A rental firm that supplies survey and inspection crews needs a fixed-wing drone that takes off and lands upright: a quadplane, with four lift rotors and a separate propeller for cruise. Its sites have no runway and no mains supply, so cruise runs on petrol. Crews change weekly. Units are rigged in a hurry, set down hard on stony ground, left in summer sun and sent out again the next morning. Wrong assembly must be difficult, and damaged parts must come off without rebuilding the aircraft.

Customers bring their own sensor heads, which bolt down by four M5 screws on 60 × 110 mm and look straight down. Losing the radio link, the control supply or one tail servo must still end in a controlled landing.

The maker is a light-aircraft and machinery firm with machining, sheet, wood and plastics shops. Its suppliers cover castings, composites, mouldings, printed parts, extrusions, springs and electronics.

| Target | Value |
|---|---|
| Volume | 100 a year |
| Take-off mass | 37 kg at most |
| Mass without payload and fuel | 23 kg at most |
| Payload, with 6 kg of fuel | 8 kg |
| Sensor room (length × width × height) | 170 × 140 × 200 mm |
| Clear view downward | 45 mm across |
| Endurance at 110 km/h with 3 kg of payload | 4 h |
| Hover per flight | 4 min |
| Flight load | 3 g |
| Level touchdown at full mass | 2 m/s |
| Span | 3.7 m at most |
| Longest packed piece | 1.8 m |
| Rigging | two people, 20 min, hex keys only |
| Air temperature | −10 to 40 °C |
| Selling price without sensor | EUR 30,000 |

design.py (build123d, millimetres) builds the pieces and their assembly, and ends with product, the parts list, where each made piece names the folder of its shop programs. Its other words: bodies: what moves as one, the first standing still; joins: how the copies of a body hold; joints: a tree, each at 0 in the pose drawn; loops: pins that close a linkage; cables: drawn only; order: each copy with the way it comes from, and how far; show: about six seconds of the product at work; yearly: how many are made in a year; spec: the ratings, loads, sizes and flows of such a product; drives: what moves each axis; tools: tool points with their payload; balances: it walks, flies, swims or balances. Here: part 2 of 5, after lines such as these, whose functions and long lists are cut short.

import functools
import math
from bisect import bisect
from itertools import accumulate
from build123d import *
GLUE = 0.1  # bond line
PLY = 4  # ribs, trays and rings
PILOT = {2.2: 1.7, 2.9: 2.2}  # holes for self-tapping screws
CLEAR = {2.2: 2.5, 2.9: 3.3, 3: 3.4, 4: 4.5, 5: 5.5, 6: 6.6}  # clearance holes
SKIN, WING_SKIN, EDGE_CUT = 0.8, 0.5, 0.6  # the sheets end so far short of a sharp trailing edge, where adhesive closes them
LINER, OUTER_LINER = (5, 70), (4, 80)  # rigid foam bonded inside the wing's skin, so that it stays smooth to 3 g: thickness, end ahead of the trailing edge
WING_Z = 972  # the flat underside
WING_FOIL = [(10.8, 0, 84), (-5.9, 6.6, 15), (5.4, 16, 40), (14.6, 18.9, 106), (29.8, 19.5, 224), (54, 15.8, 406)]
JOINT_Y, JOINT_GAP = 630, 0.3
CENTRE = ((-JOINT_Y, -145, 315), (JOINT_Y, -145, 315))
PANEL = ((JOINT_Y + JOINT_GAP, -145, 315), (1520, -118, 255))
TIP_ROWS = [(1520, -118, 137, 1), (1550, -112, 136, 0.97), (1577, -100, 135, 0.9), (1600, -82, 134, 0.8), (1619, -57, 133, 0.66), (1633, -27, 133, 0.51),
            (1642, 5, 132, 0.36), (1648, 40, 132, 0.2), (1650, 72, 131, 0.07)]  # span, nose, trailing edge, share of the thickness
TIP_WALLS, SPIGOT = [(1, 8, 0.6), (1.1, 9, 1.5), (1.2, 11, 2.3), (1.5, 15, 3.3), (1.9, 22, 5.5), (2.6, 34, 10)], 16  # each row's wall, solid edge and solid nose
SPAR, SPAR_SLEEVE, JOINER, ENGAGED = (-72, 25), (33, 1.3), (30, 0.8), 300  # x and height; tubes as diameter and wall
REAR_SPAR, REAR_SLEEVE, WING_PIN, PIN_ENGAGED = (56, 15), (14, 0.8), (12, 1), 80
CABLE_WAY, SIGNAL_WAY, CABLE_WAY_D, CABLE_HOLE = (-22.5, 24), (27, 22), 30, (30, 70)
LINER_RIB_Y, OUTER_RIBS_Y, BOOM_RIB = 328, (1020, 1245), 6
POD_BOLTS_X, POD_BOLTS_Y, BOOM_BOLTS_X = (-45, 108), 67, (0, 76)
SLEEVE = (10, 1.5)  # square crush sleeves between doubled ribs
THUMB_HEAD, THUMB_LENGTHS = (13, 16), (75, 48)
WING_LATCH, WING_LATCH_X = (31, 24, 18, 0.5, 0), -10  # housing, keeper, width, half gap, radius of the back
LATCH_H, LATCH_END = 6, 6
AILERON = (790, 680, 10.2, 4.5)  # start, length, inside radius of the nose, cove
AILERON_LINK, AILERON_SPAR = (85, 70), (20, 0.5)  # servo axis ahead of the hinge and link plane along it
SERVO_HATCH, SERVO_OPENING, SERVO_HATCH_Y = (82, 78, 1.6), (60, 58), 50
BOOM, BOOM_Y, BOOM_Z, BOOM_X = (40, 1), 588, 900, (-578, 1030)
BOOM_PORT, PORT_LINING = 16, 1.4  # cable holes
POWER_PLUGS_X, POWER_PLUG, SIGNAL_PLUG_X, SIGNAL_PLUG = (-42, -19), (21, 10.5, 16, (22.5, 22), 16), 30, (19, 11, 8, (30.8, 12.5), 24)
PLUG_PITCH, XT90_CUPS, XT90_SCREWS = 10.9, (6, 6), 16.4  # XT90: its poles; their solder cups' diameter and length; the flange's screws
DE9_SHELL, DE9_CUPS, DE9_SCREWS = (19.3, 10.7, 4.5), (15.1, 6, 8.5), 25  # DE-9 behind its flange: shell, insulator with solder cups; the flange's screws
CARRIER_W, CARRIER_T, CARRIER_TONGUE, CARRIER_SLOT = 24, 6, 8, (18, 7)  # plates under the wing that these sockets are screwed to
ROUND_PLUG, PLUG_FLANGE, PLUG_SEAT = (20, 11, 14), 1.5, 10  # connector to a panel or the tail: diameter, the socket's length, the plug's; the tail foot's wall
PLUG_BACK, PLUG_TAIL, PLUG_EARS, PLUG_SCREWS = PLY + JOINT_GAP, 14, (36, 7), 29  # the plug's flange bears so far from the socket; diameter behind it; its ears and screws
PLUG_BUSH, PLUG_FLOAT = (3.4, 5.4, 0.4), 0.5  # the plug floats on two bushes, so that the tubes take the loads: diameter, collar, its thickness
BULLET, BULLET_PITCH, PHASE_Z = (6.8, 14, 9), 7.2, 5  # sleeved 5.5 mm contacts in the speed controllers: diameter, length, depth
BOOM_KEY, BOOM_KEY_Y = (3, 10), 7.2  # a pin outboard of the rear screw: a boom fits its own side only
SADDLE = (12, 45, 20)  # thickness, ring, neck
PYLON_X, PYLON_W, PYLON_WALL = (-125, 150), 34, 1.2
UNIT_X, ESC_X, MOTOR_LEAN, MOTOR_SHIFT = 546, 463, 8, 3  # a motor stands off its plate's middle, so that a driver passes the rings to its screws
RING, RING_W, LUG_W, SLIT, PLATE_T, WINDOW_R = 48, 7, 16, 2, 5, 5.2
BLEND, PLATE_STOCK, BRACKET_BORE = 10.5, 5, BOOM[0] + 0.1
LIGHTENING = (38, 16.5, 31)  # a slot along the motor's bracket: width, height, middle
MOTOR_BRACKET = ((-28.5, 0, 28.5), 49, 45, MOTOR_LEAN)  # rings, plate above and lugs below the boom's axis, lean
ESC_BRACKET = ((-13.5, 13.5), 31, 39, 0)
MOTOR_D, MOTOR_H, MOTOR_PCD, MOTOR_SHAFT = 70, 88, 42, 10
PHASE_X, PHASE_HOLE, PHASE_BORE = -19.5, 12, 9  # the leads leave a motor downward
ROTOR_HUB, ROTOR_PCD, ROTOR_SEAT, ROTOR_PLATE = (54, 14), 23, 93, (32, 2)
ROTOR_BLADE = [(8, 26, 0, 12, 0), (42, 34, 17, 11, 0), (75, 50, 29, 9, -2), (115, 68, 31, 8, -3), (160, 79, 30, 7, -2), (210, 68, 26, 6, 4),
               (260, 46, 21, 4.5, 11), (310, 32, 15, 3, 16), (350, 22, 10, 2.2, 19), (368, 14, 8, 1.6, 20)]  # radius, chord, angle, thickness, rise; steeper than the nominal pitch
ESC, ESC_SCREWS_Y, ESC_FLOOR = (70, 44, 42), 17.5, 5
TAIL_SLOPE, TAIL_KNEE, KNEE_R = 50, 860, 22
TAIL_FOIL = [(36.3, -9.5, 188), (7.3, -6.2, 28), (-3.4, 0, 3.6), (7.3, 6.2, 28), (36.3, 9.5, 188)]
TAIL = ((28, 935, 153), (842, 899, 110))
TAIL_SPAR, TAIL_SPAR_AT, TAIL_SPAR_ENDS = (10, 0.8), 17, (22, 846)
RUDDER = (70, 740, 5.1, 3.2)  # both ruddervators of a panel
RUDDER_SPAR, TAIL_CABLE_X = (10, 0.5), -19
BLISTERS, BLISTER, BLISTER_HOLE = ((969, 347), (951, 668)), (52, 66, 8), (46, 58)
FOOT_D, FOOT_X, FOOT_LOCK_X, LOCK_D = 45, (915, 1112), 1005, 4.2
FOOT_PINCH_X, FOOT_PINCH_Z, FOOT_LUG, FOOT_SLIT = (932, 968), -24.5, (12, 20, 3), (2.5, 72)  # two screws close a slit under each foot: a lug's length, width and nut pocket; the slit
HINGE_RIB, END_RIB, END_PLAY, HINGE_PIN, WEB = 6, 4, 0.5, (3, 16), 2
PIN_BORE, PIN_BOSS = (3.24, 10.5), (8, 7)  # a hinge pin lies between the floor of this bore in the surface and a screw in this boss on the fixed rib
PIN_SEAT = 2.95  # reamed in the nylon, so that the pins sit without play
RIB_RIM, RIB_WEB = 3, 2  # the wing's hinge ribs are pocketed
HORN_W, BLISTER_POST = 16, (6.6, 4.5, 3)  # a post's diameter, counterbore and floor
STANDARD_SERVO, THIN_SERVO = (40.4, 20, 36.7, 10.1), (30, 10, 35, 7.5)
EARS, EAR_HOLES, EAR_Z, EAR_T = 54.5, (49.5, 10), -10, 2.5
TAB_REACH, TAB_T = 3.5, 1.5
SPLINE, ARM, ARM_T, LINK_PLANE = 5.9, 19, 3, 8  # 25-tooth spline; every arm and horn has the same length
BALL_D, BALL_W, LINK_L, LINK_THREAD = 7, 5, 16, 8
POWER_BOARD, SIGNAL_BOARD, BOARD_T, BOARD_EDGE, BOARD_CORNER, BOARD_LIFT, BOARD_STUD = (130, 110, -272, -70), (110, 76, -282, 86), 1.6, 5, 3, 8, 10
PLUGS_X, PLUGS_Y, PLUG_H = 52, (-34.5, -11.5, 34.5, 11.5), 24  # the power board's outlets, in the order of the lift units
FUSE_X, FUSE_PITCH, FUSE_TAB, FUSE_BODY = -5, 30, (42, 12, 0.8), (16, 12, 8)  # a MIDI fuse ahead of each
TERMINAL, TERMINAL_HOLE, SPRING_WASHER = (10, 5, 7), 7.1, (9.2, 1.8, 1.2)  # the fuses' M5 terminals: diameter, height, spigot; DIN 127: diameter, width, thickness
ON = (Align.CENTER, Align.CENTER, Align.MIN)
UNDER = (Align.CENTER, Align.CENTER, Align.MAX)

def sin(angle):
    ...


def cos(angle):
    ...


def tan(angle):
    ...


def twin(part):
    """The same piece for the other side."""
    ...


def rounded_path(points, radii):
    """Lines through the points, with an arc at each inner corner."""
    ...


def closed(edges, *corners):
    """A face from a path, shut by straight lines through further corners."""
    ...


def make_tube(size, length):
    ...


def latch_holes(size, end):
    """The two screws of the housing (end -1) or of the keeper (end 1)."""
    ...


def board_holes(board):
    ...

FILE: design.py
def terminal_spots():
    return [(FUSE_X + x, y) for y in PLUGS_Y for x in (0, FUSE_PITCH)]


def make_board(board, terminals=()):
    with BuildPart() as plate:
        with BuildSketch():
            RectangleRounded(board[0], board[1], BOARD_CORNER)
            for place, d in [*[(p, 3.2) for p in board_holes(board)], *[(p, TERMINAL_HOLE) for p in terminals]]:
                with Locations(place):
                    Circle(d / 2, mode=Mode.SUBTRACT)
        extrude(amount=BOARD_T)
    return plate.part


def make_fuse_terminal():
    """Soldered into the power board, so that a fuse's screw squeezes metal only"""
    with BuildPart() as terminal:
        with BuildSketch():
            RegularPolygon(TERMINAL[0] / 2, 6, major_radius=False)
        extrude(amount=TERMINAL[1])
        Cylinder(TERMINAL[2] / 2, BOARD_T, align=UNDER)
        Hole(2.5)  # M5
    return terminal.part


def make_lift_fuse():  # MIDI, ISO 8820-5 type SF30
    with BuildPart() as fuse:
        with BuildSketch():
            RectangleRounded(*FUSE_TAB[:2], 2)
            with GridLocations(FUSE_PITCH, 0, 2, 1):
                Circle(2.65, mode=Mode.SUBTRACT)
        extrude(amount=FUSE_TAB[2])
        with Locations((0, 0, FUSE_TAB[2] / 2)):
            Box(*FUSE_BODY)
    return fuse.part


# ---------------------------------------------------------------- aerofoils and control surfaces


def station(panel, y):
    share = (y - panel[0][0]) / (panel[1][0] - panel[0][0])
    return tuple(a + (b - a) * share for a, b in zip(*panel))


def mould_line(foil, at, grow=0.0, cut=EDGE_CUT):
    """Corners and radii from the lower trailing edge round the nose to the upper one, grown outward from the skin's inside."""
    y, nose, chord = at
    corners = [Vector(nose + u * chord / 100, y, v * chord / 100) for u, v, _ in foil]
    edge = Vector(nose + chord, y, 0)
    points = [edge + (corners[0] - edge).normalized() * cut, *corners, edge + (corners[-1] - edge).normalized() * cut]
    normals = [(b - a).normalized().cross(Vector(0, 1, 0)) for a, b in zip(points, points[1:])]
    pairs = zip([normals[0], *normals], [*normals, normals[-1]])
    return [p + (a + b) * (grow / (1 + a.dot(b))) for p, (a, b) in zip(points, pairs)], [r + grow for *_, r in foil]


def aerofoil(foil, at, grow=-GLUE, cut=10.0):
    return closed(rounded_path(*mould_line(foil, at, grow, cut)))


def skin_section(foil, at, outside=SKIN, inside=0.0, cut=EDGE_CUT):
    outer, inner = (rounded_path(*mould_line(foil, at, grow, cut)) for grow in (outside, inside))
    return Face(Wire([*outer, Edge.make_line(outer[-1] @ 1, inner[-1] @ 1), *inner, Edge.make_line(inner[0] @ 0, outer[0] @ 0)]))


def foil_body(foil, panel, start, end, grow=-GLUE, cut=10.0):
    return Solid.make_loft([aerofoil(foil, station(panel, y), grow, cut).outer_wire() for y in (start, end)], True)


def crown(foil, at, x, skin=WING_SKIN):
    """Height of the outer skin over x."""
    return max(v.Z for v in aerofoil(foil, at, skin, EDGE_CUT).outer_wire().intersect(Edge.make_line((x, at[0], 0.5), (x, at[0], 100))).vertices())


def hinge_frame(foil, panel, surface):
    """The hinge axis as y from the surface's inner end, with x aft along the middle of the trailing wedge; and that wedge's half angle."""
    lower, upper = (Vector(u - 100, 0, v) for u, v, _ in (foil[0], foil[-1]))
    start, end = (Vector(nose + chord, y, 0) for y, nose, chord in (station(panel, surface[0]), panel[1]))
    along = (end - start).normalized()
    lower, upper = ((way - along * way.dot(along)).normalized() for way in (lower, upper))
    half, ahead = lower.get_angle(upper) / 2, (lower + upper).normalized()
    return Plane(origin=start + ahead * (surface[2] / sin(half)), x_dir=-ahead, z_dir=along.cross(ahead)).location, half


AILERON_HINGE, AILERON_WEDGE = hinge_frame(WING_FOIL, PANEL, AILERON)
RUDDER_HINGE, RUDDER_WEDGE = hinge_frame(TAIL_FOIL, TAIL, RUDDER)


def wedge_path(radius, half, grow, cut):
    """A control surface's section: a round nose on the hinge axis and two flats."""
    ends = [Vector(radius / sin(half) - cut * cos(half) + grow * sin(half), 0, way * (cut * sin(half) + grow * cos(half))) for way in (-1, 1)]
    cheeks = [Vector(sin(half), 0, way * cos(half)) * (radius + grow) for way in (-1, 1)]
    return [Edge.make_line(ends[0], cheeks[0]), Edge.make_three_point_arc(cheeks[0], (-radius - grow, 0, 0), cheeks[1]), Edge.make_line(cheeks[1], ends[1])]


def make_control_skin(surface, half):
    with BuildPart() as skin:
        extrude(closed(wedge_path(surface[2], half, SKIN, EDGE_CUT)), amount=surface[1] / 2, dir=(0, 1, 0), both=True)
        extrude(closed(wedge_path(surface[2], half, 0, EDGE_CUT), Vector(surface[2] / sin(half) + 2, 0, 0)), amount=surface[1], dir=(0, 1, 0), both=True, mode=Mode.SUBTRACT)
    return skin.part


def control_spar_length(surface):
    return surface[1] - 2 * END_RIB - 1


def make_control_spar(surface, spar):
    return make_tube(spar, control_spar_length(surface))


def make_end_rib(surface, half, spar):
    """Closes a control surface, plugs into its spar and runs on the hinge pin"""
    with BuildPart() as rib:
        extrude(closed(wedge_path(surface[2], half, -GLUE, 5)), amount=END_RIB, dir=(0, 1, 0))
        with Locations(Location((0, 0, 0), (-90, 0, 0))):
            Cylinder(spar[0] / 2 - spar[1] - GLUE, END_RIB + 10, align=ON)
            Cylinder(PIN_BORE[0] / 2, PIN_BORE[1], align=ON, mode=Mode.SUBTRACT)
        chamfer(rib.faces().sort_by(Axis.Y)[-1].outer_wire().edges(), 0.5)
    return rib.part


def make_horn(surface, slope):
    """Bonded under a control surface; the origin is on the hinge axis, and the skin climbs aft by slope"""
    along, down = Vector(cos(slope), sin(slope)), Vector(sin(slope), -cos(slope))
    seat = down * (surface[2] + SKIN + GLUE)
    foot = [seat + along * a + down * b for a, b in ((0.5, 0), (0.5, 1.5), (22, 1.5), (22, 0))]
    with BuildPart() as horn:
        with BuildSketch(Plane.XZ):
            Polygon(*foot, align=None)
        extrude(amount=HORN_W / 2, both=True)
        with BuildSketch(Plane.XZ):
            Polygon(foot[1], (-3.6, -ARM + 2), (2, -ARM - 3.6), foot[2], align=None)
            with Locations((0, -ARM)):
                Circle(4.4)
                Circle(1.6, mode=Mode.SUBTRACT)
        extrude(amount=ARM_T / 2, both=True)
    return horn.part


def make_horn_block(surface, half, spar):
    """Fills a control surface over its horn and is bonded to its spar"""
    with BuildPart() as block:
        extrude(closed(wedge_path(surface[2], half, -GLUE, 8)), amount=HORN_W / 2, dir=(0, 1, 0), both=True)
        split(bisect_by=Plane.YZ.offset(0.7 * surface[2]))
        Cylinder(spar[0] / 2 + GLUE, 2 * HORN_W, rotation=(90, 0, 0), mode=Mode.SUBTRACT)
    return block.part


def make_middle_hinge():
    """Bonded to the tail's web between two ruddervators"""
    with BuildPart() as hinge:
        extrude(closed(wedge_path(RUDDER[2], RUDDER_WEDGE, SKIN, EDGE_CUT)), amount=HINGE_RIB / 2, dir=(0, 1, 0), both=True)
        Box(-web_x(RUDDER) - WEB - GLUE, HINGE_RIB, 2 * RUDDER[2], align=(Align.MAX, Align.CENTER, Align.CENTER))
        with Locations(Rot(90, 0, 0)):
            Hole(PIN_SEAT / 2)
    return hinge.part


def web_x(surface):
    """The front face of the web that closes the cove."""
    return -surface[2] - SKIN - 1.4 - WEB


def make_web(surface, half):
    with BuildPart() as web:
        Box(WEB, surface[1] + 2 * END_PLAY, 2 * ((surface[2] / sin(half) - web_x(surface) - WEB) * tan(half) - GLUE))
    return web.part


def cut_cove(hinge, surface):
    with Locations(hinge * Pos(-surface[3], -END_PLAY, 0)):
        Box(120, surface[1] + 2 * END_PLAY, 80, align=(Align.MIN, Align.MIN, Align.CENTER), mode=Mode.SUBTRACT)


def hinge_rib_y(surface, end):
    return (-END_PLAY - HINGE_RIB / 2, surface[1] + END_PLAY + HINGE_RIB / 2)[end]


def pin_boss_place(hinge, surface, end):
    """The end of the boss on a hinge rib's face away from the surface; z outward."""
    return hinge * Pos(0, hinge_rib_y(surface, end), 0) * Rot((90, -90)[end], 0, 0) * Pos(0, 0, HINGE_RIB / 2 + PIN_BOSS[1])


def add_pin_boss(hinge, surface, end):
    """The pin goes in through it, and a screw shuts the hole."""
    with Locations(pin_boss_place(hinge, surface, end)):
        Cylinder(PIN_BOSS[0] / 2, HINGE_RIB / 2 + PIN_BOSS[1], align=UNDER)
        Hole(PIN_SEAT / 2)


def spanwise(x, z, y=0):
    return Location((x, y, z), (-90, 0, 0))


# ---------------------------------------------------------------- wing; z = 0 is the inside of the lower skin

BOLT_SPOTS = [(x, y) for xs, y in ((POD_BOLTS_X, POD_BOLTS_Y), (BOOM_BOLTS_X, BOOM_Y)) for x in xs]
POD_RIBS_Y, BOOM_RIBS_Y = ([y + way * ((SLEEVE[0] + rib) / 2 + GLUE) for way in (-1, 1)] for y, rib in ((POD_BOLTS_Y, PLY), (BOOM_Y, BOOM_RIB)))  # one on each side of the bolts
CARRIERS = {"Power carrier": (sum(POWER_PLUGS_X) / 2, 46), "Signal carrier": (SIGNAL_PLUG_X, 34)}  # middle and length


@functools.cache
def sleeve_length(x):
    return math.ceil(crown(WING_FOIL, CENTRE[0], x - THUMB_HEAD[0] / 2) + WING_SKIN + 0.1)


@functools.cache
def wing_latch_place():
    """Across the right joint: x toward the pod, z out of the skin."""
    fore, mid, aft = (crown(WING_FOIL, CENTRE[0], WING_LATCH_X + dx) for dx in (-5, 0, 5))
    return Plane(origin=(WING_LATCH_X, JOINT_Y + JOINT_GAP / 2, mid + 0.05), x_dir=(0, -1, 0), z_dir=(fore - aft, 0, 10)).location


def cable_hole():
    """The leads come up from the pod here"""
    with BuildSketch() as hole:
        with Locations((CABLE_WAY[0], 0)):
            RectangleRounded(*CABLE_HOLE, 10)
    return hole.sketch


def make_centre_skin():
    with BuildPart() as skin:
        extrude(skin_section(WING_FOIL, CENTRE[0], WING_SKIN), amount=2 * JOINT_Y, dir=(0, 1, 0))
        with Locations(*[(x, side * y) for x, y in BOLT_SPOTS for side in (-1, 1)]):
            Box(SLEEVE[0] + 1, SLEEVE[0] + 1, 200, mode=Mode.SUBTRACT)
        with BuildSketch(Plane.XY.offset(1)):  # for the leads, the carriers' tongues and the booms' keys
            add(cable_hole())
            for x, length in CARRIERS.values():
                with Locations(*[(x, side * BOOM_Y) for side in (-1, 1)]):
                    Rectangle(length - 1.5, SLEEVE[0] + 0.5)
            with Locations(*[(BOOM_BOLTS_X[1], side * (BOOM_Y + BOOM_KEY_Y)) for side in (-1, 1)]):
                Rectangle(BOOM_KEY[0] + 1, BOOM_KEY[0] + 2)
        extrude(amount=-3, mode=Mode.SUBTRACT)
        with Locations(*[at * Pos(*p) for at in both(wing_latch_place()) for p in latch_holes(WING_LATCH, 1)]):
            Cylinder(CLEAR[2.9] / 2, 10, mode=Mode.SUBTRACT)
    return skin.part


def liner_section(at, liner):
    return skin_section(WING_FOIL, at, -GLUE, -GLUE - liner[0], liner[1])


def make_middle_liner():
    half = POD_RIBS_Y[0] - PLY / 2 - GLUE
    with BuildPart() as liner:
        extrude(liner_section(station(CENTRE, 0), LINER), amount=half, dir=(0, 1, 0), both=True)
        extrude(cable_hole(), amount=2 * LINER[0], mode=Mode.SUBTRACT)
    return liner.part


SIDE_BAY = (POD_RIBS_Y[1] + PLY / 2 + GLUE, BOOM_RIBS_Y[0] - BOOM_RIB / 2 - GLUE)


def make_side_liner():
    with BuildPart() as liner:
        extrude(liner_section(station(CENTRE, 0), LINER), amount=(SIDE_BAY[1] - SIDE_BAY[0]) / 2, dir=(0, 1, 0), both=True)
    return liner.part


def wing_rib(at, spar, pin=None, holes=(), slots=(), thickness=PLY, liner=None):
    """A plywood rib on the spar, inside the skin or a liner; holes as (place, d), slots as (place, length, height)"""
    section = aerofoil(WING_FOIL, at, -liner[0] - 2 * GLUE, liner[1]) if liner else aerofoil(WING_FOIL, at)
    with BuildPart() as rib:
        with BuildSketch(Plane.XZ):
            add(Plane.XZ.to_local_coords(Pos(0, -at[0], 0) * section))
            for place, d in [(SPAR, spar[0] + 2 * GLUE), *([(REAR_SPAR, pin[0] + 2 * GLUE)] if pin else []), *holes]:
                with Locations(place):
                    Circle(d / 2, mode=Mode.SUBTRACT)
            for place, length, height in slots:
                with Locations(place):
                    RectangleRounded(length, height, 0.45 * min(length, height), mode=Mode.SUBTRACT)
        extrude(amount=thickness / 2, both=True)
    return rib.part


NOSE_HOLE, WAYS = ((-119, 27), 34), [(CABLE_WAY, CABLE_WAY_D), (SIGNAL_WAY, CABLE_WAY_D)]


def make_centre_rib():
    return wing_rib(CENTRE[0], SPAR_SLEEVE, REAR_SLEEVE, [NOSE_HOLE, *WAYS], [(CABLE_WAY, *[size + 4 * PLUG_FLOAT for size in PLUG_EARS])])


def make_liner_rib():
    return wing_rib(CENTRE[0], SPAR_SLEEVE, REAR_SLEEVE, [(NOSE_HOLE[0], 24), (CABLE_WAY, 24), (SIGNAL_WAY, 20)], liner=LINER)


def make_boom_rib():
    """Whole along both edges, which take the boom's moment to the spar; the leads pass at half its height."""
    return wing_rib(CENTRE[0], SPAR_SLEEVE, REAR_SLEEVE, [NOSE_HOLE, ((SIGNAL_PLUG_X, SIGNAL_WAY[1]), 16)], [((sum(POWER_PLUGS_X) / 2, CABLE_WAY[1]), 40, 15)], BOOM_RIB)


def make_outer_boom_rib():
    key = ((BOOM_BOLTS_X[1], 0), BOOM_KEY[0] + 0.4, BOOM_KEY[1] + 2)
    return wing_rib(CENTRE[0], SPAR_SLEEVE, REAR_SLEEVE, [NOSE_HOLE, ((CABLE_WAY[0], CABLE_WAY[1] + 4), 10), (SIGNAL_WAY, 22)], [key], BOOM_RIB)


def on_hinge(y, x=0.0):
    """Where a line along the aileron's hinge, x behind it, crosses a station."""
    start, along = (AILERON_HINGE * Pos(x, 0, 0)).position, Plane(AILERON_HINGE).y_dir
    return start + along * ((y - start.Y) / along.Y)


def make_root_rib():
    way = on_hinge(PANEL[0][0])  # for driving the hinge pin and its screw
    plug = [(CABLE_WAY, PLUG_TAIL + 2 * (PLUG_FLOAT + GLUE)), *[((CABLE_WAY[0] + x, CABLE_WAY[1]), PILOT[2.2]) for x, _ in plug_holes()]]
    return wing_rib(station(PANEL, PANEL[0][0] + PLY), JOINER, WING_PIN, [NOSE_HOLE, WAYS[1], *plug, ((way.X, way.Z), 8)])


def make_outer_rib(y):
    at = station(PANEL, y + PLY / 2)
    room = SPAR[0] - JOINER[0] / 2 - at[1]
    return wing_rib(at, JOINER, holes=[((at[1] + room / 2 - 2, 24), round(room - 22)), (CABLE_WAY, 28), ((18, 20), 20)], liner=OUTER_LINER)


def make_sleeve(x):
    with BuildPart() as sleeve:
        Box(SLEEVE[0], SLEEVE[0], sleeve_length(x), align=ON)
        Box(SLEEVE[0] - 2 * SLEEVE[1], SLEEVE[0] - 2 * SLEEVE[1], sleeve_length(x), align=ON, mode=Mode.SUBTRACT)
    return sleeve.part


def latch_pad_reach(end):
    """From the screws to the rib that the pad lies against."""
    screws = abs(latch_holes(WING_LATCH, end)[0][0]) - JOINT_GAP / 2
    return JOINT_Y - screws - BOOM_RIBS_Y[1] - BOOM_RIB / 2 - GLUE if end > 0 else screws - PLY


def make_wing_latch_pad(end):
    """Takes a latch's screws under the skin, against a rib; end 1 in the centre wing, -1 in the panel"""
    holes = latch_holes(WING_LATCH, end)
    reach = latch_pad_reach(end)
    place = Pos(0, -(wing_latch_place() * Pos(holes[0][0], 0)).position.Y, 0) * wing_latch_place()
    at = CENTRE[0] if end > 0 else station(PANEL, JOINT_Y + PLY + 2 * reach)
    with BuildPart() as pad:
        extrude(Pos(0, -at[0], 0) * aerofoil(WING_FOIL, at), amount=reach, dir=(0, 1, 0), both=True)
        with Locations(place):
            Box(200, WING_LATCH[2] + 8, 9.5, align=UNDER, mode=Mode.INTERSECT)
        with Locations(*[place * Pos(*p) for p in holes]):
            Hole(PILOT[2.9] / 2)
    return pad.part


SERVO_BAY = AILERON_HINGE * Rot(0, -AILERON_WEDGE, 0) * Pos(-AILERON_LINK[0] + STANDARD_SERVO[3] - STANDARD_SERVO[0] / 2, SERVO_HATCH_Y, GLUE - AILERON[2])


def servo_hatch_holes():
    return [(i * (SERVO_HATCH[0] / 2 - 5), j * (SERVO_HATCH[1] / 2 - 5)) for i in (-1, 1) for j in (-1, 1)]


@functools.cache
def make_right_panel_skin():
    with BuildPart() as skin:
        loft([skin_section(WING_FOIL, at, WING_SKIN) for at in PANEL], ruled=True)
        cut_cove(AILERON_HINGE, AILERON)
        with BuildSketch(SERVO_BAY):
            RectangleRounded(SERVO_HATCH[0] + 1, SERVO_HATCH[1] + 1, 5.5)
        extrude(amount=3, both=True, mode=Mode.SUBTRACT)
        with Locations(*[wing_latch_place() * Pos(*p) for p in latch_holes(WING_LATCH, -1)]):
            Cylinder(CLEAR[2.9] / 2, 10, mode=Mode.SUBTRACT)
    return skin.part


def make_left_panel_skin():
    return twin(make_right_panel_skin())


SERVO_FRAME = (SERVO_HATCH[0] + 16, 2 * (SERVO_HATCH_Y + END_PLAY))


def liner_stations(outer):
    return PANEL if outer else (PANEL[0], station(PANEL, OUTER_RIBS_Y[0]))


@functools.cache
def make_right_liner(outer):
    """From the latch's pad to the inner hinge rib, or between the two hinge ribs"""
    size, gap = OUTER_LINER if outer else LINER, HINGE_RIB / 2 + 3 * GLUE
    faces = [Plane(AILERON_HINGE * spanwise(0, 0, hinge_rib_y(AILERON, end))) for end in (0, 1)]
    ends = [faces[0].offset(gap), faces[1].offset(-gap)] if outer else [Plane(spanwise(0, 0, PANEL[0][0] + PLY + 2 * latch_pad_reach(-1) + 1)), faces[0].offset(-gap)]
    with BuildPart() as liner:
        loft([liner_section(at, size) for at in liner_stations(outer)], ruled=True)
        split(bisect_by=ends[0])
        split(bisect_by=ends[1], keep=Keep.BOTTOM)
        if outer:
            with Locations(SERVO_BAY):
                Box(SERVO_FRAME[0] + 1, SERVO_FRAME[1] + 1, 20, mode=Mode.SUBTRACT)
    return liner.part


def make_left_liner(outer):
    return twin(make_right_liner(outer))


@functools.cache
def make_right_hinge_rib(end):
    """Square to the aileron's hinge; end 0 inboard, 1 outboard"""
    place = AILERON_HINGE * Pos(0, hinge_rib_y(AILERON, end), 0)
    y = place.position.Y
    tubes = [(SPAR, JOINER[0] + 2 * GLUE), *([] if end else [(REAR_SPAR, WING_PIN[0] + 2 * GLUE)])]
    with BuildPart() as rib:
        add(foil_body(WING_FOIL, PANEL, y - 30, y + 30))
        with Locations(place):
            Box(600, HINGE_RIB, 200, mode=Mode.INTERSECT)
        with BuildPart(mode=Mode.SUBTRACT):  # a pocket, ahead of the cove and clear of the tubes
            add(foil_body(WING_FOIL, PANEL, y - 30, y + 30, -RIB_RIM, 40))
            with Locations(place * Pos(web_x(AILERON), RIB_WEB, 0)):
                Box(300, HINGE_RIB, 200, align=(Align.MAX, Align.CENTER, Align.CENTER), mode=Mode.INTERSECT)
            for spot, d in tubes:
                with Locations(spanwise(*spot, y)):
                    Cylinder(d / 2 + RIB_RIM, 60, mode=Mode.SUBTRACT)
            with Locations((SPAR[0], y, 0)):
                Box(JOINER[0] / 2, 60, 200, mode=Mode.SUBTRACT)  # a post from skin to skin
        for spot, d in [*tubes, (CABLE_WAY, CABLE_WAY_D), *([((20, 18), 24)] if end else [((-115, 27), 32), ((22, 21), 30)])]:
            with Locations(spanwise(*spot, y)):
                Cylinder(d / 2, 60, mode=Mode.SUBTRACT)
        add_pin_boss(AILERON_HINGE, AILERON, end)
    return rib.part


def make_left_hinge_rib(end):
    return twin(make_right_hinge_rib(end))


def tip_section(row, grow, cut, draw_back=0.0):
    """The last aerofoil, shortened and flattened toward the line from its nose to its trailing edge."""
    y, nose, edge, share = row
    _, start, chord = PANEL[1]
    path = Wire(rounded_path(*mould_line(WING_FOIL, PANEL[1], 0, cut)))
    spots = [0, 0.1, 0.2, 0.3, 0.36, 0.4, 0.425, 0.445, 0.46, 0.472, 0.484, 0.496, 0.51, 0.53, 0.56, 0.6, 0.65, 0.71, 0.77, 0.83, 0.91, 1]
    points, slope = [], WING_FOIL[1][1] / 100
    for spot in spots:
        p, normal = path @ spot, (path % spot).cross(Vector(0, 1, 0))
        x = nose + draw_back + (p.X - start) * (edge - nose - draw_back) / chord
        points.append(Vector(x, y, (edge - x) * slope + (p.Z - (start + chord - p.X) * slope) * share) + normal * grow)
    return closed([Edge.make_spline(points, parameters=spots)])


@functools.cache
def make_right_wing_tip():
    at = PANEL[1]
    with BuildPart() as tip:
        loft([Pos(0, GLUE, 0) * tip_section(row, WING_SKIN, EDGE_CUT) for row in TIP_ROWS])
        loft([Pos(0, 2, 0) * tip_section(row, WING_SKIN - wall, cut, by) for row, (wall, cut, by) in zip(TIP_ROWS, TIP_WALLS)], mode=Mode.SUBTRACT)
        extrude(Pos(0, 1, 0) * aerofoil(WING_FOIL, at), amount=SPIGOT, dir=(0, -1, 0))
        extrude(Pos(0, 4, 0) * aerofoil(WING_FOIL, at, -1.3, 18), amount=SPIGOT + 4, dir=(0, -1, 0), mode=Mode.SUBTRACT)
    return tip.part


def make_left_wing_tip():
    return twin(make_right_wing_tip())


def make_servo_frame():
    with BuildPart() as frame:
        with BuildSketch():
            RectangleRounded(*SERVO_FRAME, 6)
            RectangleRounded(*SERVO_OPENING, 2, mode=Mode.SUBTRACT)
            with Locations(*servo_hatch_holes()):
                Circle(PILOT[2.9] / 2, mode=Mode.SUBTRACT)
        extrude(amount=6)
    return frame.part


AILERON_SERVO = SERVO_BAY * Pos(STANDARD_SERVO[0] / 2 - STANDARD_SERVO[3], AILERON_LINK[1] - SERVO_HATCH_Y - LINK_PLANE, AILERON[2] - GLUE) * Rot(-90, 0, 180)


def ear_holes():
    return [(STANDARD_SERVO[0] / 2 - STANDARD_SERVO[3] + i * EAR_HOLES[0] / 2, j * EAR_HOLES[1] / 2, EAR_Z) for i in (-1, 1) for j in (-1, 1)]


@functools.cache
def make_right_servo_hatch():
    """Carries the aileron servo on two posts"""
    servo = SERVO_BAY.inverse() * AILERON_SERVO
    with BuildPart() as hatch:
        with BuildSketch():
            RectangleRounded(*SERVO_HATCH[:2], 5)
            with Locations(*servo_hatch_holes()):
                Circle(CLEAR[2.9] / 2, mode=Mode.SUBTRACT)
            with Locations((servo.position.X, servo.position.Y + LINK_PLANE - (BALL_W + ARM_T) / 2)):
                RectangleRounded(22, ARM_T + 2, 1.5, mode=Mode.SUBTRACT)  # the arm swings here
        extrude(amount=-SERVO_HATCH[2])
        with Locations(*[(way * (EAR_HOLES[0] / 2 + 0.2), servo.position.Y + EAR_Z, 0) for way in (-1, 1)]):
            Box(8.6, 10, STANDARD_SERVO[1], align=(Align.CENTER, Align.MAX, Align.MIN))
        with Locations(*[servo * Pos(*p) for p in ear_holes()]):
            Hole(PILOT[2.9] / 2, 10)
    return hatch.part


def make_left_servo_hatch():
    return twin(make_right_servo_hatch())


def latch_drop(size, x):
    """How far the arched back of a latch lies below its middle."""
    return x * x / (2 * size[4]) if size[4] else 0

def make_latch_half(size, end):
    """Housing (end -1) or keeper (end 1) of a low draw latch."""
    length, width, gap = size[end > 0], size[2], size[3]
    holes = latch_holes(size, end)
    with BuildPart() as half:
        with Locations((end * (length + gap) / 2, 0, LATCH_H)):
            Box(length - gap, width, LATCH_H + latch_drop(size, length) * 1.1, align=UNDER)
        fillet(half.edges().filter_by(Axis.Z).group_by(Axis.X)[-(end > 0)], width / 4)
        if size[4]:
            with Locations(spanwise(0, -size[4])):
                Cylinder(size[4], 2 * width, mode=Mode.SUBTRACT)
        with Locations((0, 0, 1.5)):
            Box(2 * (length - 2 * LATCH_END + 1), width - 6, LATCH_H, align=ON, mode=Mode.SUBTRACT)
        if end > 0:
            with Locations((gap + 3.5, 0, 1.5)):
                Box(4, width - 6, 2.4, align=ON)  # the bar that the lever's hook draws on
        else:
            with Locations(spanwise(2 * LATCH_END + 3 - length, 3.9)):
                Cylinder(1.05, width, mode=Mode.SUBTRACT)
        with Locations(*[(x, y, 2 - latch_drop(size, x)) for x, y in holes]):
            Hole(CLEAR[2.9] / 2)
            Cylinder(3, 20, align=ON, mode=Mode.SUBTRACT)
    return half.part


def make_latch_lever(size):
    tail, gap, nose = 2 * LATCH_END - size[0], size[3], size[1] - 2 * LATCH_END
    with BuildPart() as lever:
        with BuildSketch(Plane.XZ):
            Polygon((tail, 1.8), (gap, 1.8), (gap, 4), (gap + 5.5, 4), (gap + 5.5, 1.8), (gap + 8, 1.8), (gap + 9, 4.5), (nose, 4.5), (nose, LATCH_H + 0.5), (tail, LATCH_H + 0.5), align=None)
        extrude(amount=size[2] / 2 - 3.2, both=True)
        with Locations(spanwise(tail + 3, 3.9)):
            Cylinder(1, size[2])
    return lever.part


def make_thumb_screw(length):
    with BuildPart() as screw:
        with BuildSketch(Plane.XZ):
            r, h = THUMB_HEAD[0] / 2, THUMB_HEAD[1]
            Polygon((0, -length), (2.4, -length), (3, 0.6 - length), (3, 0), (r, 0), (r, 3), (r - 1.5, 5), (r - 1.5, 6), (r, 7.5), (r, h - 2), (r - 2, h), (0, h), align=None)
        revolve(axis=Axis.Z)
        with Locations((0, 0, 7)):
            with PolarLocations(r + 0.5, 8):
                Cylinder(1.2, h, align=ON, mode=Mode.SUBTRACT)
        with BuildSketch(Plane.XY.offset(h)):
            RegularPolygon(2, 6, major_radius=False)  # for the last quarter turn with a key
        extrude(amount=-4, mode=Mode.SUBTRACT)
    return screw.part


# ---------------------------------------------------------------- booms and lift units; z = 0 is the boom's axis


def boom_ports():
    return [(x, BOOM_PORT) for x in (-ESC_X, *POWER_PLUGS_X, SIGNAL_PLUG_X, ESC_X)]


def make_boom():
    with BuildPart() as boom:
        with BuildSketch(Plane.YZ.offset(BOOM_X[0])):
            Circle(BOOM[0] / 2)
            Circle(BOOM[0] / 2 - BOOM[1], mode=Mode.SUBTRACT)
        extrude(amount=BOOM_X[1] - BOOM_X[0])
        for x, d in boom_ports():
            with Locations((x, 0, 0)):
                Cylinder(d / 2, BOOM[0], align=ON, mode=Mode.SUBTRACT)
        with Locations((FOOT_LOCK_X, 0, 0)):
            Cylinder(LOCK_D / 2, BOOM[0], align=UNDER, mode=Mode.SUBTRACT)  # the tail's lock screw
        with Locations(*[Rot(0, 0, turn) * spanwise(-UNIT_X, 0) for turn in (0, 180)]):
            Cylinder(LOCK_D / 2, BOOM[0], align=ON, mode=Mode.SUBTRACT)  # the motor brackets' lock screws
    return boom.part


def make_boom_plug():
    with BuildPart() as plug:
        Cylinder(BOOM[0] / 2, 5, align=ON)
        fillet(plug.edges().group_by(Axis.Z)[-1], 3)
        Cylinder(BOOM[0] / 2 - BOOM[1] - 1, 13, align=UNDER)
        with Locations(*[(0, 0, -z) for z in (3, 7, 11)]):
            Cylinder(BOOM[0] / 2 - BOOM[1] + 0.4, 1.5)  # ribs, squeezed in the tube
        Cylinder(BOOM[0] / 2 - BOOM[1] - 3.5, 13, align=UNDER, mode=Mode.SUBTRACT)
    return plug.part


def make_port_bush():
    """Lines a cable hole in the boom, flush outside"""
    with BuildPart() as bush:
        with Locations((0, 0, BOOM[0] / 2 - 5)):
            Cylinder(BOOM_PORT / 2 + 0.2, 6, align=ON)
            Cone(BOOM_PORT / 2 - 0.3, BOOM_PORT / 2 + 0.7, 2, align=ON)  # a lip inside the tube
        Cylinder(BOOM[0] / 2, 2 * BOOM_PORT, rotation=(0, 90, 0), mode=Mode.INTERSECT)
        Hole(BOOM_PORT / 2 - PORT_LINING, BOOM[0])
    return bush.part


def plug_nose(size, grow=0.0):
    """It goes in one way only."""
    with BuildSketch() as nose:
        Trapezoid(size[0] - 2.4 + grow, size[1] - 2.4 + grow, 80)
    return nose.sketch


def socket_front(size):
    """What stands before a socket's flange, which bears at z = 0."""
    length, width, depth, flange, _ = size
    with BuildPart() as socket:
        with BuildSketch():
            RectangleRounded(length, width, 1.5)
        extrude(amount=-depth)
        Box(*flange, PLUG_FLANGE, align=UNDER)
        extrude(Pos(0, 0, -depth) * plug_nose(size), amount=0.7 * depth, mode=Mode.SUBTRACT)
    return socket.part


def xt90_holes():
    return [(0, way * XT90_SCREWS / 2) for way in (-1, 1)]


def de9_holes():
    return [(way * DE9_SCREWS / 2, 0) for way in (-1, 1)]


def make_pylon_socket():
    with BuildPart() as socket:
        add(socket_front(POWER_PLUG))
        with GridLocations(PLUG_PITCH, 0, 2, 1):
            Cylinder(XT90_CUPS[0] / 2, XT90_CUPS[1], align=ON)
        with Locations(*xt90_holes()):
            Hole(CLEAR[2.2] / 2)
    return socket.part


def make_signal_socket():
    with BuildPart() as socket:
        add(socket_front(SIGNAL_PLUG))
        with BuildSketch():
            RectangleRounded(*DE9_SHELL[:2], 2.5)
        extrude(amount=DE9_SHELL[2])
        Box(*DE9_CUPS, align=ON)
        with Locations(*de9_holes()):
            Hole(1.55)
    return socket.part


def carrier_blank(name):
    """A plate under the wing's skin, z = 0 on its underside; its tongue is bonded between the two boom ribs."""
    length = CARRIERS[name][1]
    with BuildPart() as carrier:
        Box(length, CARRIER_W, CARRIER_T, align=ON)
        fillet(carrier.edges().filter_by(Axis.Z), 3)
        Box(length - 2, SLEEVE[0], CARRIER_T + CARRIER_TONGUE, align=ON)
        chamfer(carrier.edges().group_by(Axis.Z)[-1], 0.4)
    return carrier.part


def make_power_carrier():
    spots = [Pos(x - CARRIERS["Power carrier"][0], 0, 0) for x in POWER_PLUGS_X]
    with BuildPart() as carrier:
        add(carrier_blank("Power carrier"))
        with BuildSketch(*spots):
            SlotOverall(*CARRIER_SLOT)
            with Locations(*xt90_holes()):
                Circle(PILOT[2.2] / 2)
        extrude(amount=CARRIER_T + CARRIER_TONGUE, mode=Mode.SUBTRACT)
    return carrier.part


def make_signal_carrier():
    with BuildPart() as carrier:
        add(carrier_blank("Signal carrier"))
        with BuildSketch():
            RectangleRounded(DE9_SHELL[0] + 0.4, DE9_SHELL[1] + 0.4, 2.7)
        extrude(amount=DE9_SHELL[2] + 0.3, mode=Mode.SUBTRACT)
        with BuildSketch():
            RectangleRounded(*CARRIER_SLOT, 1)
            with Locations(*de9_holes()):
                Circle(PILOT[2.9] / 2)
        extrude(amount=CARRIER_T + CARRIER_TONGUE, mode=Mode.SUBTRACT)
    return carrier.part


def make_pylon_plug(size):
    length, width, depth, _, body = size
    with BuildPart() as plug:
        extrude(Pos(0, 0, -depth) * plug_nose(size, 0.04), amount=0.65 * depth)
        chamfer(plug.edges().group_by(Axis.Z)[-1], 0.5)
        with BuildSketch(Plane.XY.offset(-depth)):
            RectangleRounded(length, width, 1.5)
        extrude(amount=-body)
    return plug.part


def make_bullet_plug():
    with BuildPart() as plug:
        with Locations((0, 0, -BULLET[2])):
            Cylinder(BULLET[0] / 2 + 0.02, BULLET[1], align=ON)
        chamfer(plug.edges().group_by(Axis.Z)[0], 0.8)
    return plug.part


def make_plug_bush():
    """Screwed down tight at z = 0; the plug's flange slides under its collar"""
    d, collar, thickness = PLUG_BUSH
    with BuildPart() as bush:
        Cylinder(d / 2, PLUG_FLANGE + GLUE, align=ON)
        with Locations((0, 0, PLUG_FLANGE + GLUE)):
            Cylinder(collar / 2, thickness, align=ON)
        Hole(CLEAR[2.2] / 2)
    return bush.part


def plug_holes():
    return [(way * PLUG_SCREWS / 2, 0) for way in (-1, 1)]


def plug_flange(grow=0.0):
    with BuildSketch() as flange:
        Circle(ROUND_PLUG[0] / 2 + grow)
        SlotOverall(*[size + 2 * grow for size in PLUG_EARS])
    return flange.sketch


def keyed_spigot(d):
    with BuildSketch() as spigot:
        Circle(d / 2)
        with Locations((d / 2, 0)):
            Rectangle(3, d, mode=Mode.SUBTRACT)
    return spigot.sketch


def make_round_socket():
    d, behind, _ = ROUND_PLUG
    with BuildPart() as socket:
        Cylinder(BOOM[0] / 2 - BOOM[1] - GLUE, PLUG_FLANGE, align=UNDER)
        Cylinder(d / 2, behind, align=UNDER)
        extrude(keyed_spigot(d - 3), amount=2 - behind, mode=Mode.SUBTRACT)
        Cone(d / 2 - 3, d / 2 - 0.5, 2, align=UNDER, mode=Mode.SUBTRACT)  # leads the plug in
    return socket.part


def make_round_plug():
    """Its flange bears on the rib or wall behind it, which pushes it home; two screws clock it and draw it out again"""
    d, behind, before = ROUND_PLUG
    with BuildPart() as plug:
        extrude(Pos(0, 0, PLUG_BACK) * keyed_spigot(d - 3.2), amount=2.5 - behind - PLUG_BACK)
        chamfer(plug.edges().group_by(Axis.Z)[0], 1)
        with Locations((0, 0, PLUG_BACK)):
            Cylinder(d / 2, PLUG_BACK - 0.5, align=UNDER)
            Cylinder(PLUG_TAIL / 2, before - PLUG_BACK, align=ON)
        chamfer(plug.edges().group_by(Axis.Z)[-1], 1)
        extrude(Pos(0, 0, PLUG_BACK) * plug_flange(), amount=-PLUG_FLANGE)
        with Locations(*plug_holes()):
            Hole(PLUG_BUSH[0] / 2 + PLUG_FLOAT)
    return plug.part


def ring_with_posts(ring, posts, radius):
    """End view of a ring with upright posts (width, height), blended into it."""
    with BuildSketch(Plane.YZ) as view:
        Circle(ring / 2)
        for width, height in posts:
            with Locations((0, height / 2)):
                Rectangle(width, abs(height))
        fillet([v for v in view.vertices() if abs(math.hypot(v.X, v.Y) - ring / 2) < 0.01 and abs(v.Y) > 1], radius)
    return view.sketch


SADDLE_BORE, SADDLE_THREAD = BOOM[0] + 2 * GLUE, 26


def saddle_end_view():
    return ring_with_posts(SADDLE[1], [(SADDLE[2], WING_Z - BOOM_Z)], BLEND)


def make_saddle():
    with BuildPart() as saddle:
        extrude(saddle_end_view(), amount=SADDLE[0] / 2, both=True)
        with Locations(Rot(0, 90, 0)):
            Hole(SADDLE_BORE / 2)
        with Locations((0, 0, WING_Z - BOOM_Z)):
            Hole(3, SADDLE_THREAD)  # M6
            Hole(2.5, WING_Z - BOOM_Z)
        with Locations((0, BOOM_KEY_Y, WING_Z - BOOM_Z)):
            Hole(BOOM_KEY[0] / 2, BOOM_KEY[1] / 2 + 2)
    return saddle.part


def pylon_plan(inset):
    (nose, tail), half = PYLON_X, PYLON_W / 2 - inset
    nose, tail, edge = nose + inset, tail - 5 * inset, 1.2 - inset / 3
    with BuildSketch() as plan:
        with BuildLine():
            Bezier((nose, 0), (nose, half), (nose + 30, half), (nose + 60, half))
            Line((nose + 60, half), (BOOM_BOLTS_X[1], half))
            Bezier((BOOM_BOLTS_X[1], half), (BOOM_BOLTS_X[1] + 30, half), (tail, edge))
            Line((tail, edge), (tail, 0))
            mirror(about=Plane.XZ)
        make_face()
    return plan.sketch


def make_pylon():
    wing = Pos(0, JOINT_Y, WING_Z + WING_SKIN - BOOM_Z) * aerofoil(WING_FOIL, CENTRE[0], WING_SKIN + 0.2, EDGE_CUT)
    with BuildPart() as pylon:
        extrude(pylon_plan(0), amount=WING_Z - BOOM_Z + 8, dir=(0, 0, 1))
        with BuildPart(mode=Mode.SUBTRACT):  # hollow, above a curved floor that is bonded to the boom
            extrude(pylon_plan(PYLON_WALL), amount=WING_Z - BOOM_Z + 8, dir=(0, 0, 1))
            Cylinder(BOOM[0] / 2 + GLUE + PYLON_WALL, 400, rotation=(0, 90, 0), mode=Mode.SUBTRACT)
        extrude(wing, amount=PYLON_W, dir=(0, 1, 0), both=True, mode=Mode.SUBTRACT)
        with Locations(Rot(0, 90, 0)):
            Cylinder(BOOM[0] / 2 + GLUE, 400, mode=Mode.SUBTRACT)
        with Locations(*[Location((x, 0, 0), (0, 90, 0)) for x in BOOM_BOLTS_X]):
            Cylinder(SADDLE[1] / 2 + 0.6, SADDLE[0] + 0.6, mode=Mode.SUBTRACT)
        with Locations(*[(x, 0, BOOM[0] / 2 - 3) for x in (*POWER_PLUGS_X, SIGNAL_PLUG_X)]):  # collars line the boom's cable holes
            Cylinder(BOOM_PORT / 2 - 0.2, 3 + GLUE + PYLON_WALL, align=ON)
            Hole(BOOM_PORT / 2 - PORT_LINING, 10)
    return pylon.part


def bracket_seat(size):
    return Location((0, 0, size[1]), (0, size[3], 0))


def bracket_length(size):
    return size[0][-1] - size[0][0] + RING_W


def pinch_spots(size):
    return [((a + b) / 2, 5 - size[2]) for a, b in zip(size[0], size[0][1:])]


def bracket_end_view(size):
    """Ring, lugs and the block, as wide as the ring, that rises from it to the plate."""
    top = size[1] + PLATE_STOCK
    with BuildSketch(Plane.YZ) as view:
        add(Plane.YZ.to_local_coords(ring_with_posts(RING, [(LUG_W, -size[2])], BLEND)))
        with Locations((0, top / 2)):
            Rectangle(RING, top)
        if size[1] > sum(LIGHTENING[1:]):
            with Locations((0, LIGHTENING[2])):
                SlotOverall(*LIGHTENING[:2], mode=Mode.SUBTRACT)
    return view.sketch


def bracket_windows(size):
    """Side view of the gaps between the rings."""
    with BuildSketch(Plane.XZ) as view:
        for a, b in zip(size[0], size[0][1:]):
            sides = (a + RING_W / 2, b - RING_W / 2)
            roof = [(x, size[1] - PLATE_T / cos(size[3]) - x * tan(size[3])) for x in sides]
            Polygon((sides[0], 10 - size[2]), (sides[1], 10 - size[2]), roof[1], roof[0], align=None)
        fillet(view.vertices(), WINDOW_R)
    return view.sketch


def motor_holes():
    return [(MOTOR_PCD / 2 * cos(a), MOTOR_PCD / 2 * sin(a)) for a in range(45, 360, 90)]


def esc_holes():
    return [(0, way * ESC_SCREWS_Y) for way in (-1, 1)]


def bracket(size, holes):
    """Slit rings on the boom under one plate; pinch screws draw the lugs together."""
    with BuildPart() as body:
        extrude(bracket_end_view(size), amount=bracket_length(size) / 2, both=True)
        split(bisect_by=Plane(bracket_seat(size)), keep=Keep.BOTTOM)
        extrude(bracket_windows(size), amount=RING, both=True, mode=Mode.SUBTRACT)
        with Locations(Rot(0, 90, 0)):
            Hole(BRACKET_BORE / 2)
        Box(100, SLIT, 100, align=UNDER, mode=Mode.SUBTRACT)
        with Locations(*[spanwise(*p) for p in pinch_spots(size)]):
            Cylinder(CLEAR[4] / 2, LUG_W, align=ON, mode=Mode.SUBTRACT)
            Cylinder(2, LUG_W, align=UNDER, mode=Mode.SUBTRACT)  # M4
        if 0 in size[0]:
            with Locations(spanwise(0, 0)):
                Cylinder(2, RING, align=ON, mode=Mode.SUBTRACT)  # M4: a screw in the middle ring clocks it on the boom
        for spot, d in holes:
            with Locations(bracket_seat(size) * Pos(*spot)):
                Hole(d / 2, PLATE_T + 1)
    return body.part


MOTOR_PLATE_HOLES = [*[((x + MOTOR_SHIFT, y), CLEAR[4]) for x, y in motor_holes()], ((PHASE_X + MOTOR_SHIFT, 0), PHASE_HOLE)]
ESC_PLATE_HOLES = [*[(p, 3) for p in esc_holes()], ((0, 0), BOOM_PORT)]  # M3


def bullet_places():
    """In a speed controller, z outward: supply from below, phases in the end toward the motor."""
    return [*[Pos(0, way * BULLET_PITCH / 2, 0) * Rot(180, 0, 0) for way in (-1, 1)], *[Pos(-ESC[0] / 2, k * BULLET_PITCH, PHASE_Z) * Rot(0, -90, 0) for k in (-1, 0, 1)]]


def make_motor_bracket():
    return bracket(MOTOR_BRACKET, MOTOR_PLATE_HOLES)


def make_controller_bracket():
    return bracket(ESC_BRACKET, ESC_PLATE_HOLES)


def make_phase_bush():
    """Keeps the phase leads off the edge of the motor's plate"""
    return make_tube((PHASE_HOLE - GLUE, (PHASE_HOLE - GLUE - PHASE_BORE) / 2), PLATE_T)


def make_speed_controller():
    with BuildPart() as case:
        Box(*ESC, align=ON)
        chamfer(case.edges().filter_by(Axis.X).group_by(Axis.Z)[-1], 5)
        fillet(case.edges().filter_by(Axis.Z), 3)
        with Locations((0, 0, ESC[2])):
            with GridLocations(0, 5.5, 1, 6):
                Box(ESC[0] - 8, 3, 16, mode=Mode.SUBTRACT)  # cooling fins
        with Locations(*[(*p, ESC_FLOOR) for p in esc_holes()]):
            Cylinder(3.25, ESC[2], align=ON, mode=Mode.SUBTRACT)
            Hole(CLEAR[3] / 2)
        with Locations(*bullet_places()):
            Cylinder(BULLET[0] / 2, BULLET[2], align=UNDER, mode=Mode.SUBTRACT)
    return case.part


BEARINGS_Z, STATOR_Z = (2, 68), (22, 64)
MAGNET_R, MAGNET_T, FLUX_RING = 30, 2, 2  # the magnets' inside radius and thickness; the wall of the steel ring behind them
BELL_BORE = 2 * (MAGNET_R + MAGNET_T + FLUX_RING)


def make_motor_base():
    with BuildPart() as base:
        Cylinder(MOTOR_D / 2, 12, align=ON)
        chamfer(base.edges().group_by(Axis.Z)[0], 2)
        with Locations((0, 0, 8)):
            Cylinder(MOTOR_D / 2 - 1.5, 4, align=ON, mode=Mode.SUBTRACT)
        Cylinder(15, STATOR_Z[0], align=ON)
        Cylinder(13, BEARINGS_Z[1] + 6, align=ON)
        Hole(9.5)
        Cylinder(11, BEARINGS_Z[0] + 6, align=ON, mode=Mode.SUBTRACT)
        with Locations((0, 0, BEARINGS_Z[1])):
            Cylinder(11, 6, align=ON, mode=Mode.SUBTRACT)
        with PolarLocations(25.5, 4):
            Cylinder(6.5, 8, align=ON, mode=Mode.SUBTRACT)  # cooling openings
        with Locations(*motor_holes()):
            Cylinder(2, 8, align=ON, mode=Mode.SUBTRACT)  # M4
        with Locations((PHASE_X - 2, 0, 0)):
            Box(10, PHASE_HOLE, 8, align=ON, mode=Mode.SUBTRACT)  # the phase leads leave here
    return base.part


def make_motor_stator():
    """A stack of insulated laminations, 0.35 thick"""
    with BuildPart() as stator:
        with BuildSketch(Plane.XY.offset(STATOR_Z[0])):
            Circle(29.5)
            Circle(27.5, mode=Mode.SUBTRACT)
            with PolarLocations(28.5, 12, 15):
                Rectangle(4, 2.4, mode=Mode.SUBTRACT)
            with PolarLocations(22, 12):
                Rectangle(12.5, 4)
            Circle(16.5)
            Circle(13, mode=Mode.SUBTRACT)
        extrude(amount=STATOR_Z[1] - STATOR_Z[0])
    return stator.part


def make_motor_winding():
    length = STATOR_Z[1] - STATOR_Z[0]
    with BuildPart() as coil:
        with BuildSketch(Plane.YZ.offset(17)):
            RectangleRounded(8.4, length + 8, 3)
            Rectangle(4.1, length + 0.1, mode=Mode.SUBTRACT)
        extrude(amount=10)
    with BuildPart() as winding:
        with Locations((0, 0, sum(STATOR_Z) / 2)):
            with PolarLocations(0, 12):
                add(coil.part)
        with Locations((0, 0, STATOR_Z[0] - 5)):
            Cylinder(24, 2, align=ON)  # the links between the coils
            Cylinder(20, 2, align=ON, mode=Mode.SUBTRACT)
    return winding.part


def make_motor_bearing():  # 6900
    return make_tube((22, 5.97), 6)


def rotor_holes():
    return [(ROTOR_PCD / 2 * cos(a), ROTOR_PCD / 2 * sin(a)) for a in range(45, 360, 90)]


def make_motor_bell():
    r = MOTOR_D / 2
    with BuildPart() as bell:
        with BuildSketch(Plane.XZ):
            Polygon((BELL_BORE / 2, 12.6), (r, 12.6), (r, MOTOR_H - 6), (r - 4, MOTOR_H - 2), (16, MOTOR_H), (16, ROTOR_SEAT), (MOTOR_SHAFT / 2, ROTOR_SEAT), (MOTOR_SHAFT / 2, 78),
                    (15, 80), (17, MOTOR_H - 4), (r - 2.5, MOTOR_H - 7), (r - 2.5, STATOR_Z[1]), (BELL_BORE / 2, STATOR_Z[1]), align=None)
        revolve(axis=Axis.Z)
        with Locations((0, 0, MOTOR_H)):
            with PolarLocations(24, 6):
                Hole(5.5, 12)  # vents
        with Locations(*[(*p, ROTOR_SEAT) for p in rotor_holes()]):
            Hole(1.5, 11)  # M3
    return bell.part


def make_motor_magnets():
    """Fourteen magnets, bonded in the steel ring that returns their flux; it lies against a shoulder in the bell"""
    with BuildPart() as magnets:
        with BuildSketch(Plane.XY.offset(STATOR_Z[0])):
            Circle(BELL_BORE / 2)
            Circle(MAGNET_R, mode=Mode.SUBTRACT)
            with PolarLocations(MAGNET_R, 14):
                Rectangle(2 * MAGNET_T, 2.5, mode=Mode.SUBTRACT)
        extrude(amount=STATOR_Z[1] - STATOR_Z[0])
    return magnets.part


def make_motor_shaft():
    with BuildPart() as shaft:
        with Locations((0, 0, 0.6)):
            Cylinder(MOTOR_SHAFT / 2, ROTOR_SEAT + ROTOR_HUB[1] + 6, align=ON)
            Cylinder(6.5, BEARINGS_Z[0] - 0.7, align=ON)  # circlip
        with Locations((0, 0, BEARINGS_Z[1] + 6.1)):
            Cylinder(6.5, 3, align=ON)
        chamfer(shaft.edges().group_by(Axis.Z)[-1], 1)
    return shaft.part


def blade_section(radius, chord, pitch, thickness, rise):
    """Across a blade that points along x and turns toward +y."""
    shape = [(-0.55, 0.04), (-0.3, 0.34), (0.05, 0.52), (0.34, 0.36), (0.45, 0), (0.34, -0.36), (0.05, -0.46), (-0.3, -0.26), (-0.55, -0.04)]
    points = [Vector(radius, u * chord * cos(pitch) - v * thickness * sin(pitch), rise + u * chord * sin(pitch) + v * thickness * cos(pitch)) for u, v in shape]
    return closed([Edge.make_spline(points, parameters=list(range(9)))])


def propeller(hub, rows, holes, d):
    with BuildPart() as blade:
        loft([blade_section(*row) for row in rows])
    with BuildPart() as prop:
        Cylinder(hub[0] / 2, hub[1], rotation=(0, 0, 90), align=ON)
        with Locations((0, 0, hub[1] / 2)):
            with PolarLocations(0, 2):
                add(blade.part)
        with Locations((0, 0, hub[1])):
            Cylinder(hub[0] / 2 - 1, 5, align=ON, mode=Mode.SUBTRACT)
        Cylinder(hub[0] / 2 - 1, 5, align=UNDER, mode=Mode.SUBTRACT)
        Hole(MOTOR_SHAFT / 2 + 0.02)
        with Locations(*holes):
            Hole(d / 2)
    return prop.part


@functools.cache
def make_anticlockwise_rotor():
    return propeller(ROTOR_HUB, ROTOR_BLADE, rotor_holes(), 3.2)


def make_clockwise_rotor():
    return twin(make_anticlockwise_rotor())


def make_hub_plate(d, thickness, holes, hole):
    with BuildPart() as plate:
        Cylinder(d / 2, thickness, align=ON)
        chamfer(plate.edges().group_by(Axis.Z)[-1], 0.6)
        Hole(MOTOR_SHAFT / 2 + 0.1)
        with Locations(*holes):
            Hole(hole / 2)
    return plate.part


# ---------------------------------------------------------------- tail; the left panel, y up along it from the boom, z outward

LEFT_TAIL = Location((0, -BOOM_Y, BOOM_Z), (TAIL_SLOPE, 0, 0))
APEX_Z = BOOM_Z + TAIL_KNEE * sin(TAIL_SLOPE)
TAIL_SPAR_WAY = Vector(TAIL[1][1] - TAIL[0][1], TAIL[1][0] - TAIL[0][0], 0).normalized()


def tail_spar_place(y):
    return Plane(origin=(station(TAIL, y)[1] + TAIL_SPAR_AT, y, 0), z_dir=TAIL_SPAR_WAY).location


def tail_servo_place(k):
    """Flat under blister k, its output parallel to the hinge and toward the apex."""
    x, y, _ = (RUDDER_HINGE.inverse() * Pos(*BLISTERS[k])).position
    return RUDDER_HINGE * Pos(round(x + THIN_SERVO[3] - THIN_SERVO[0] / 2), round(y) + 14, 0) * Rot(-90, 0, 0)


def blister_place(k):
    return tail_servo_place(k) * Rot(90, 0, 0) * Pos(THIN_SERVO[0] / 2 - THIN_SERVO[3], -14, 0)


def tab_holes():
    return [Location((x, -TAB_T / 2, -THIN_SERVO[2] / 2), (90, 0, 0)) for x in (-THIN_SERVO[3] - TAB_REACH, THIN_SERVO[0] - THIN_SERVO[3] + TAB_REACH)]


@functools.cache
def make_left_tail_skin():
    with BuildPart() as skin:
        loft([skin_section(TAIL_FOIL, at) for at in TAIL], ruled=True)
        cut_cove(RUDDER_HINGE, RUDDER)
        with BuildSketch(*[blister_place(k) for k in (0, 1)]):
            Ellipse(BLISTER_HOLE[0] / 2, BLISTER_HOLE[1] / 2)
        extrude(amount=20, mode=Mode.SUBTRACT)
        with BuildSketch(*[tail_servo_place(k) * Pos(0, 0, LINK_PLANE - (BALL_W + ARM_T) / 2) * Rot(90, 0, 0) for k in (0, 1)]):  # slots for the arms
            RectangleRounded(24, ARM_T + 2, 1.5)
        extrude(amount=-20, mode=Mode.SUBTRACT)
    return skin.part


def make_right_tail_skin():
    return twin(make_left_tail_skin())


def cut_tail_ways(y):
    """The spar's hole and the cable way through a tail rib."""
    with Locations(tail_spar_place(y)):
        Cylinder(TAIL_SPAR[0] / 2 + GLUE, 200, mode=Mode.SUBTRACT)
    with Locations(RUDDER_HINGE * spanwise(TAIL_CABLE_X, 0)):
        Cylinder(3.5, 2000, mode=Mode.SUBTRACT)


def make_tail_hinge_rib(end):
    place = RUDDER_HINGE * Pos(0, hinge_rib_y(RUDDER, end), 0)
    y = place.position.Y
    with BuildPart() as rib:
        add(foil_body(TAIL_FOIL, TAIL, y - 30, y + 30))
        with Locations(place):
            Box(400, HINGE_RIB, 100, mode=Mode.INTERSECT)
        cut_tail_ways(y)
        add_pin_boss(RUDDER_HINGE, RUDDER, end)
    return rib.part


@functools.cache
def make_left_servo_tray(k):
    """Two ribs joined by two bars, on which the servo's tabs lie"""
    place, y = blister_place(k), BLISTERS[k][1]
    reach = BLISTER_HOLE[1] / 2 + 3
    with BuildPart() as tray_:
        with Locations(*[place * Pos(0, way * reach, 0) for way in (-1, 1)]):
            Box(300, END_RIB, 60)
        with Locations(*[place * Pos(way * (THIN_SERVO[0] / 2 + TAB_REACH + 0.2), 0, -TAB_T / 2) for way in (-1, 1)]):
            Box(6.6, 2 * reach, 6.5, align=UNDER)
        add(foil_body(TAIL_FOIL, TAIL, y - 60, y + 60), mode=Mode.INTERSECT)
        split(bisect_by=Plane(RUDDER_HINGE * Pos(web_x(RUDDER), 0, 0) * Rot(0, 90, 0)), keep=Keep.BOTTOM)
        cut_tail_ways(y)
        with Locations(*[tail_servo_place(k) * hole for hole in tab_holes()]):
            Hole(PILOT[2.2] / 2, 10)
    return tray_.part


def make_right_servo_tray(k):
    return twin(make_left_servo_tray(k))


def blister_dome(k, wall):
    x, y = BLISTERS[k]
    top = crown(TAIL_FOIL, station(TAIL, y), x, SKIN) + BLISTER[2]
    rows = [(BLISTER[2] + 6, 1.03), (BLISTER[2], 1), (BLISTER[2] * 0.55, 0.88), (BLISTER[2] * 0.2, 0.68), (0, 0.4)]  # depth under the top, share of the outline
    return Solid.make_loft([Wire(Edge.make_ellipse(BLISTER[1] / 2 * share - 2.6 * wall, BLISTER[0] / 2 * share - 2.6 * wall,
                                                   Plane(blister_place(k) * Pos(0, 0, top - depth - wall) * Rot(0, 0, 90)))) for depth, share in rows])


@functools.cache
def make_left_blister(k):
    """Stands on the servo's tabs with two posts; the same two screws hold both."""
    y, seats = BLISTERS[k][1], [tail_servo_place(k) * hole for hole in tab_holes()]
    post, counterbore, floor = BLISTER_POST
    with BuildPart() as blister:
        add(blister_dome(k, 0))
        with BuildPart(mode=Mode.SUBTRACT):
            add(blister_dome(k, 1))
            with Locations(*seats):
                Cylinder(post / 2, 30, align=ON, mode=Mode.SUBTRACT)
        add(foil_body(TAIL_FOIL, TAIL, y - 60, y + 60, SKIN + GLUE), mode=Mode.SUBTRACT)
        with Locations(*seats):
            Cylinder(post / 2, 12.5, align=ON)
        with Locations(*[seat * Pos(0, 0, floor) for seat in seats]):
            Cylinder(counterbore / 2, 30, align=ON, mode=Mode.SUBTRACT)
            Hole(CLEAR[2.2] / 2, 2 * floor)
    return blister.part


def make_right_blister(k):
    return twin(make_left_blister(k))


ON_BOOM = Rot(-TAIL_SLOPE, 0, 0)  # upright on the boom's axis, seen from the panel
FOOT_LOCK = ON_BOOM * Location((FOOT_LOCK_X, 0, -BOOM[0] / 2 - 10), (180, 0, 0))
FOOT_PINCHES = [ON_BOOM * Location((x, -FOOT_LUG[1] / 2, FOOT_PINCH_Z), (90, 0, 0)) for x in FOOT_PINCH_X]  # the heads' seats, outboard
FOOT_PLUG = ON_BOOM * Location((BOOM_X[1], 0, 0), (0, 90, 0))
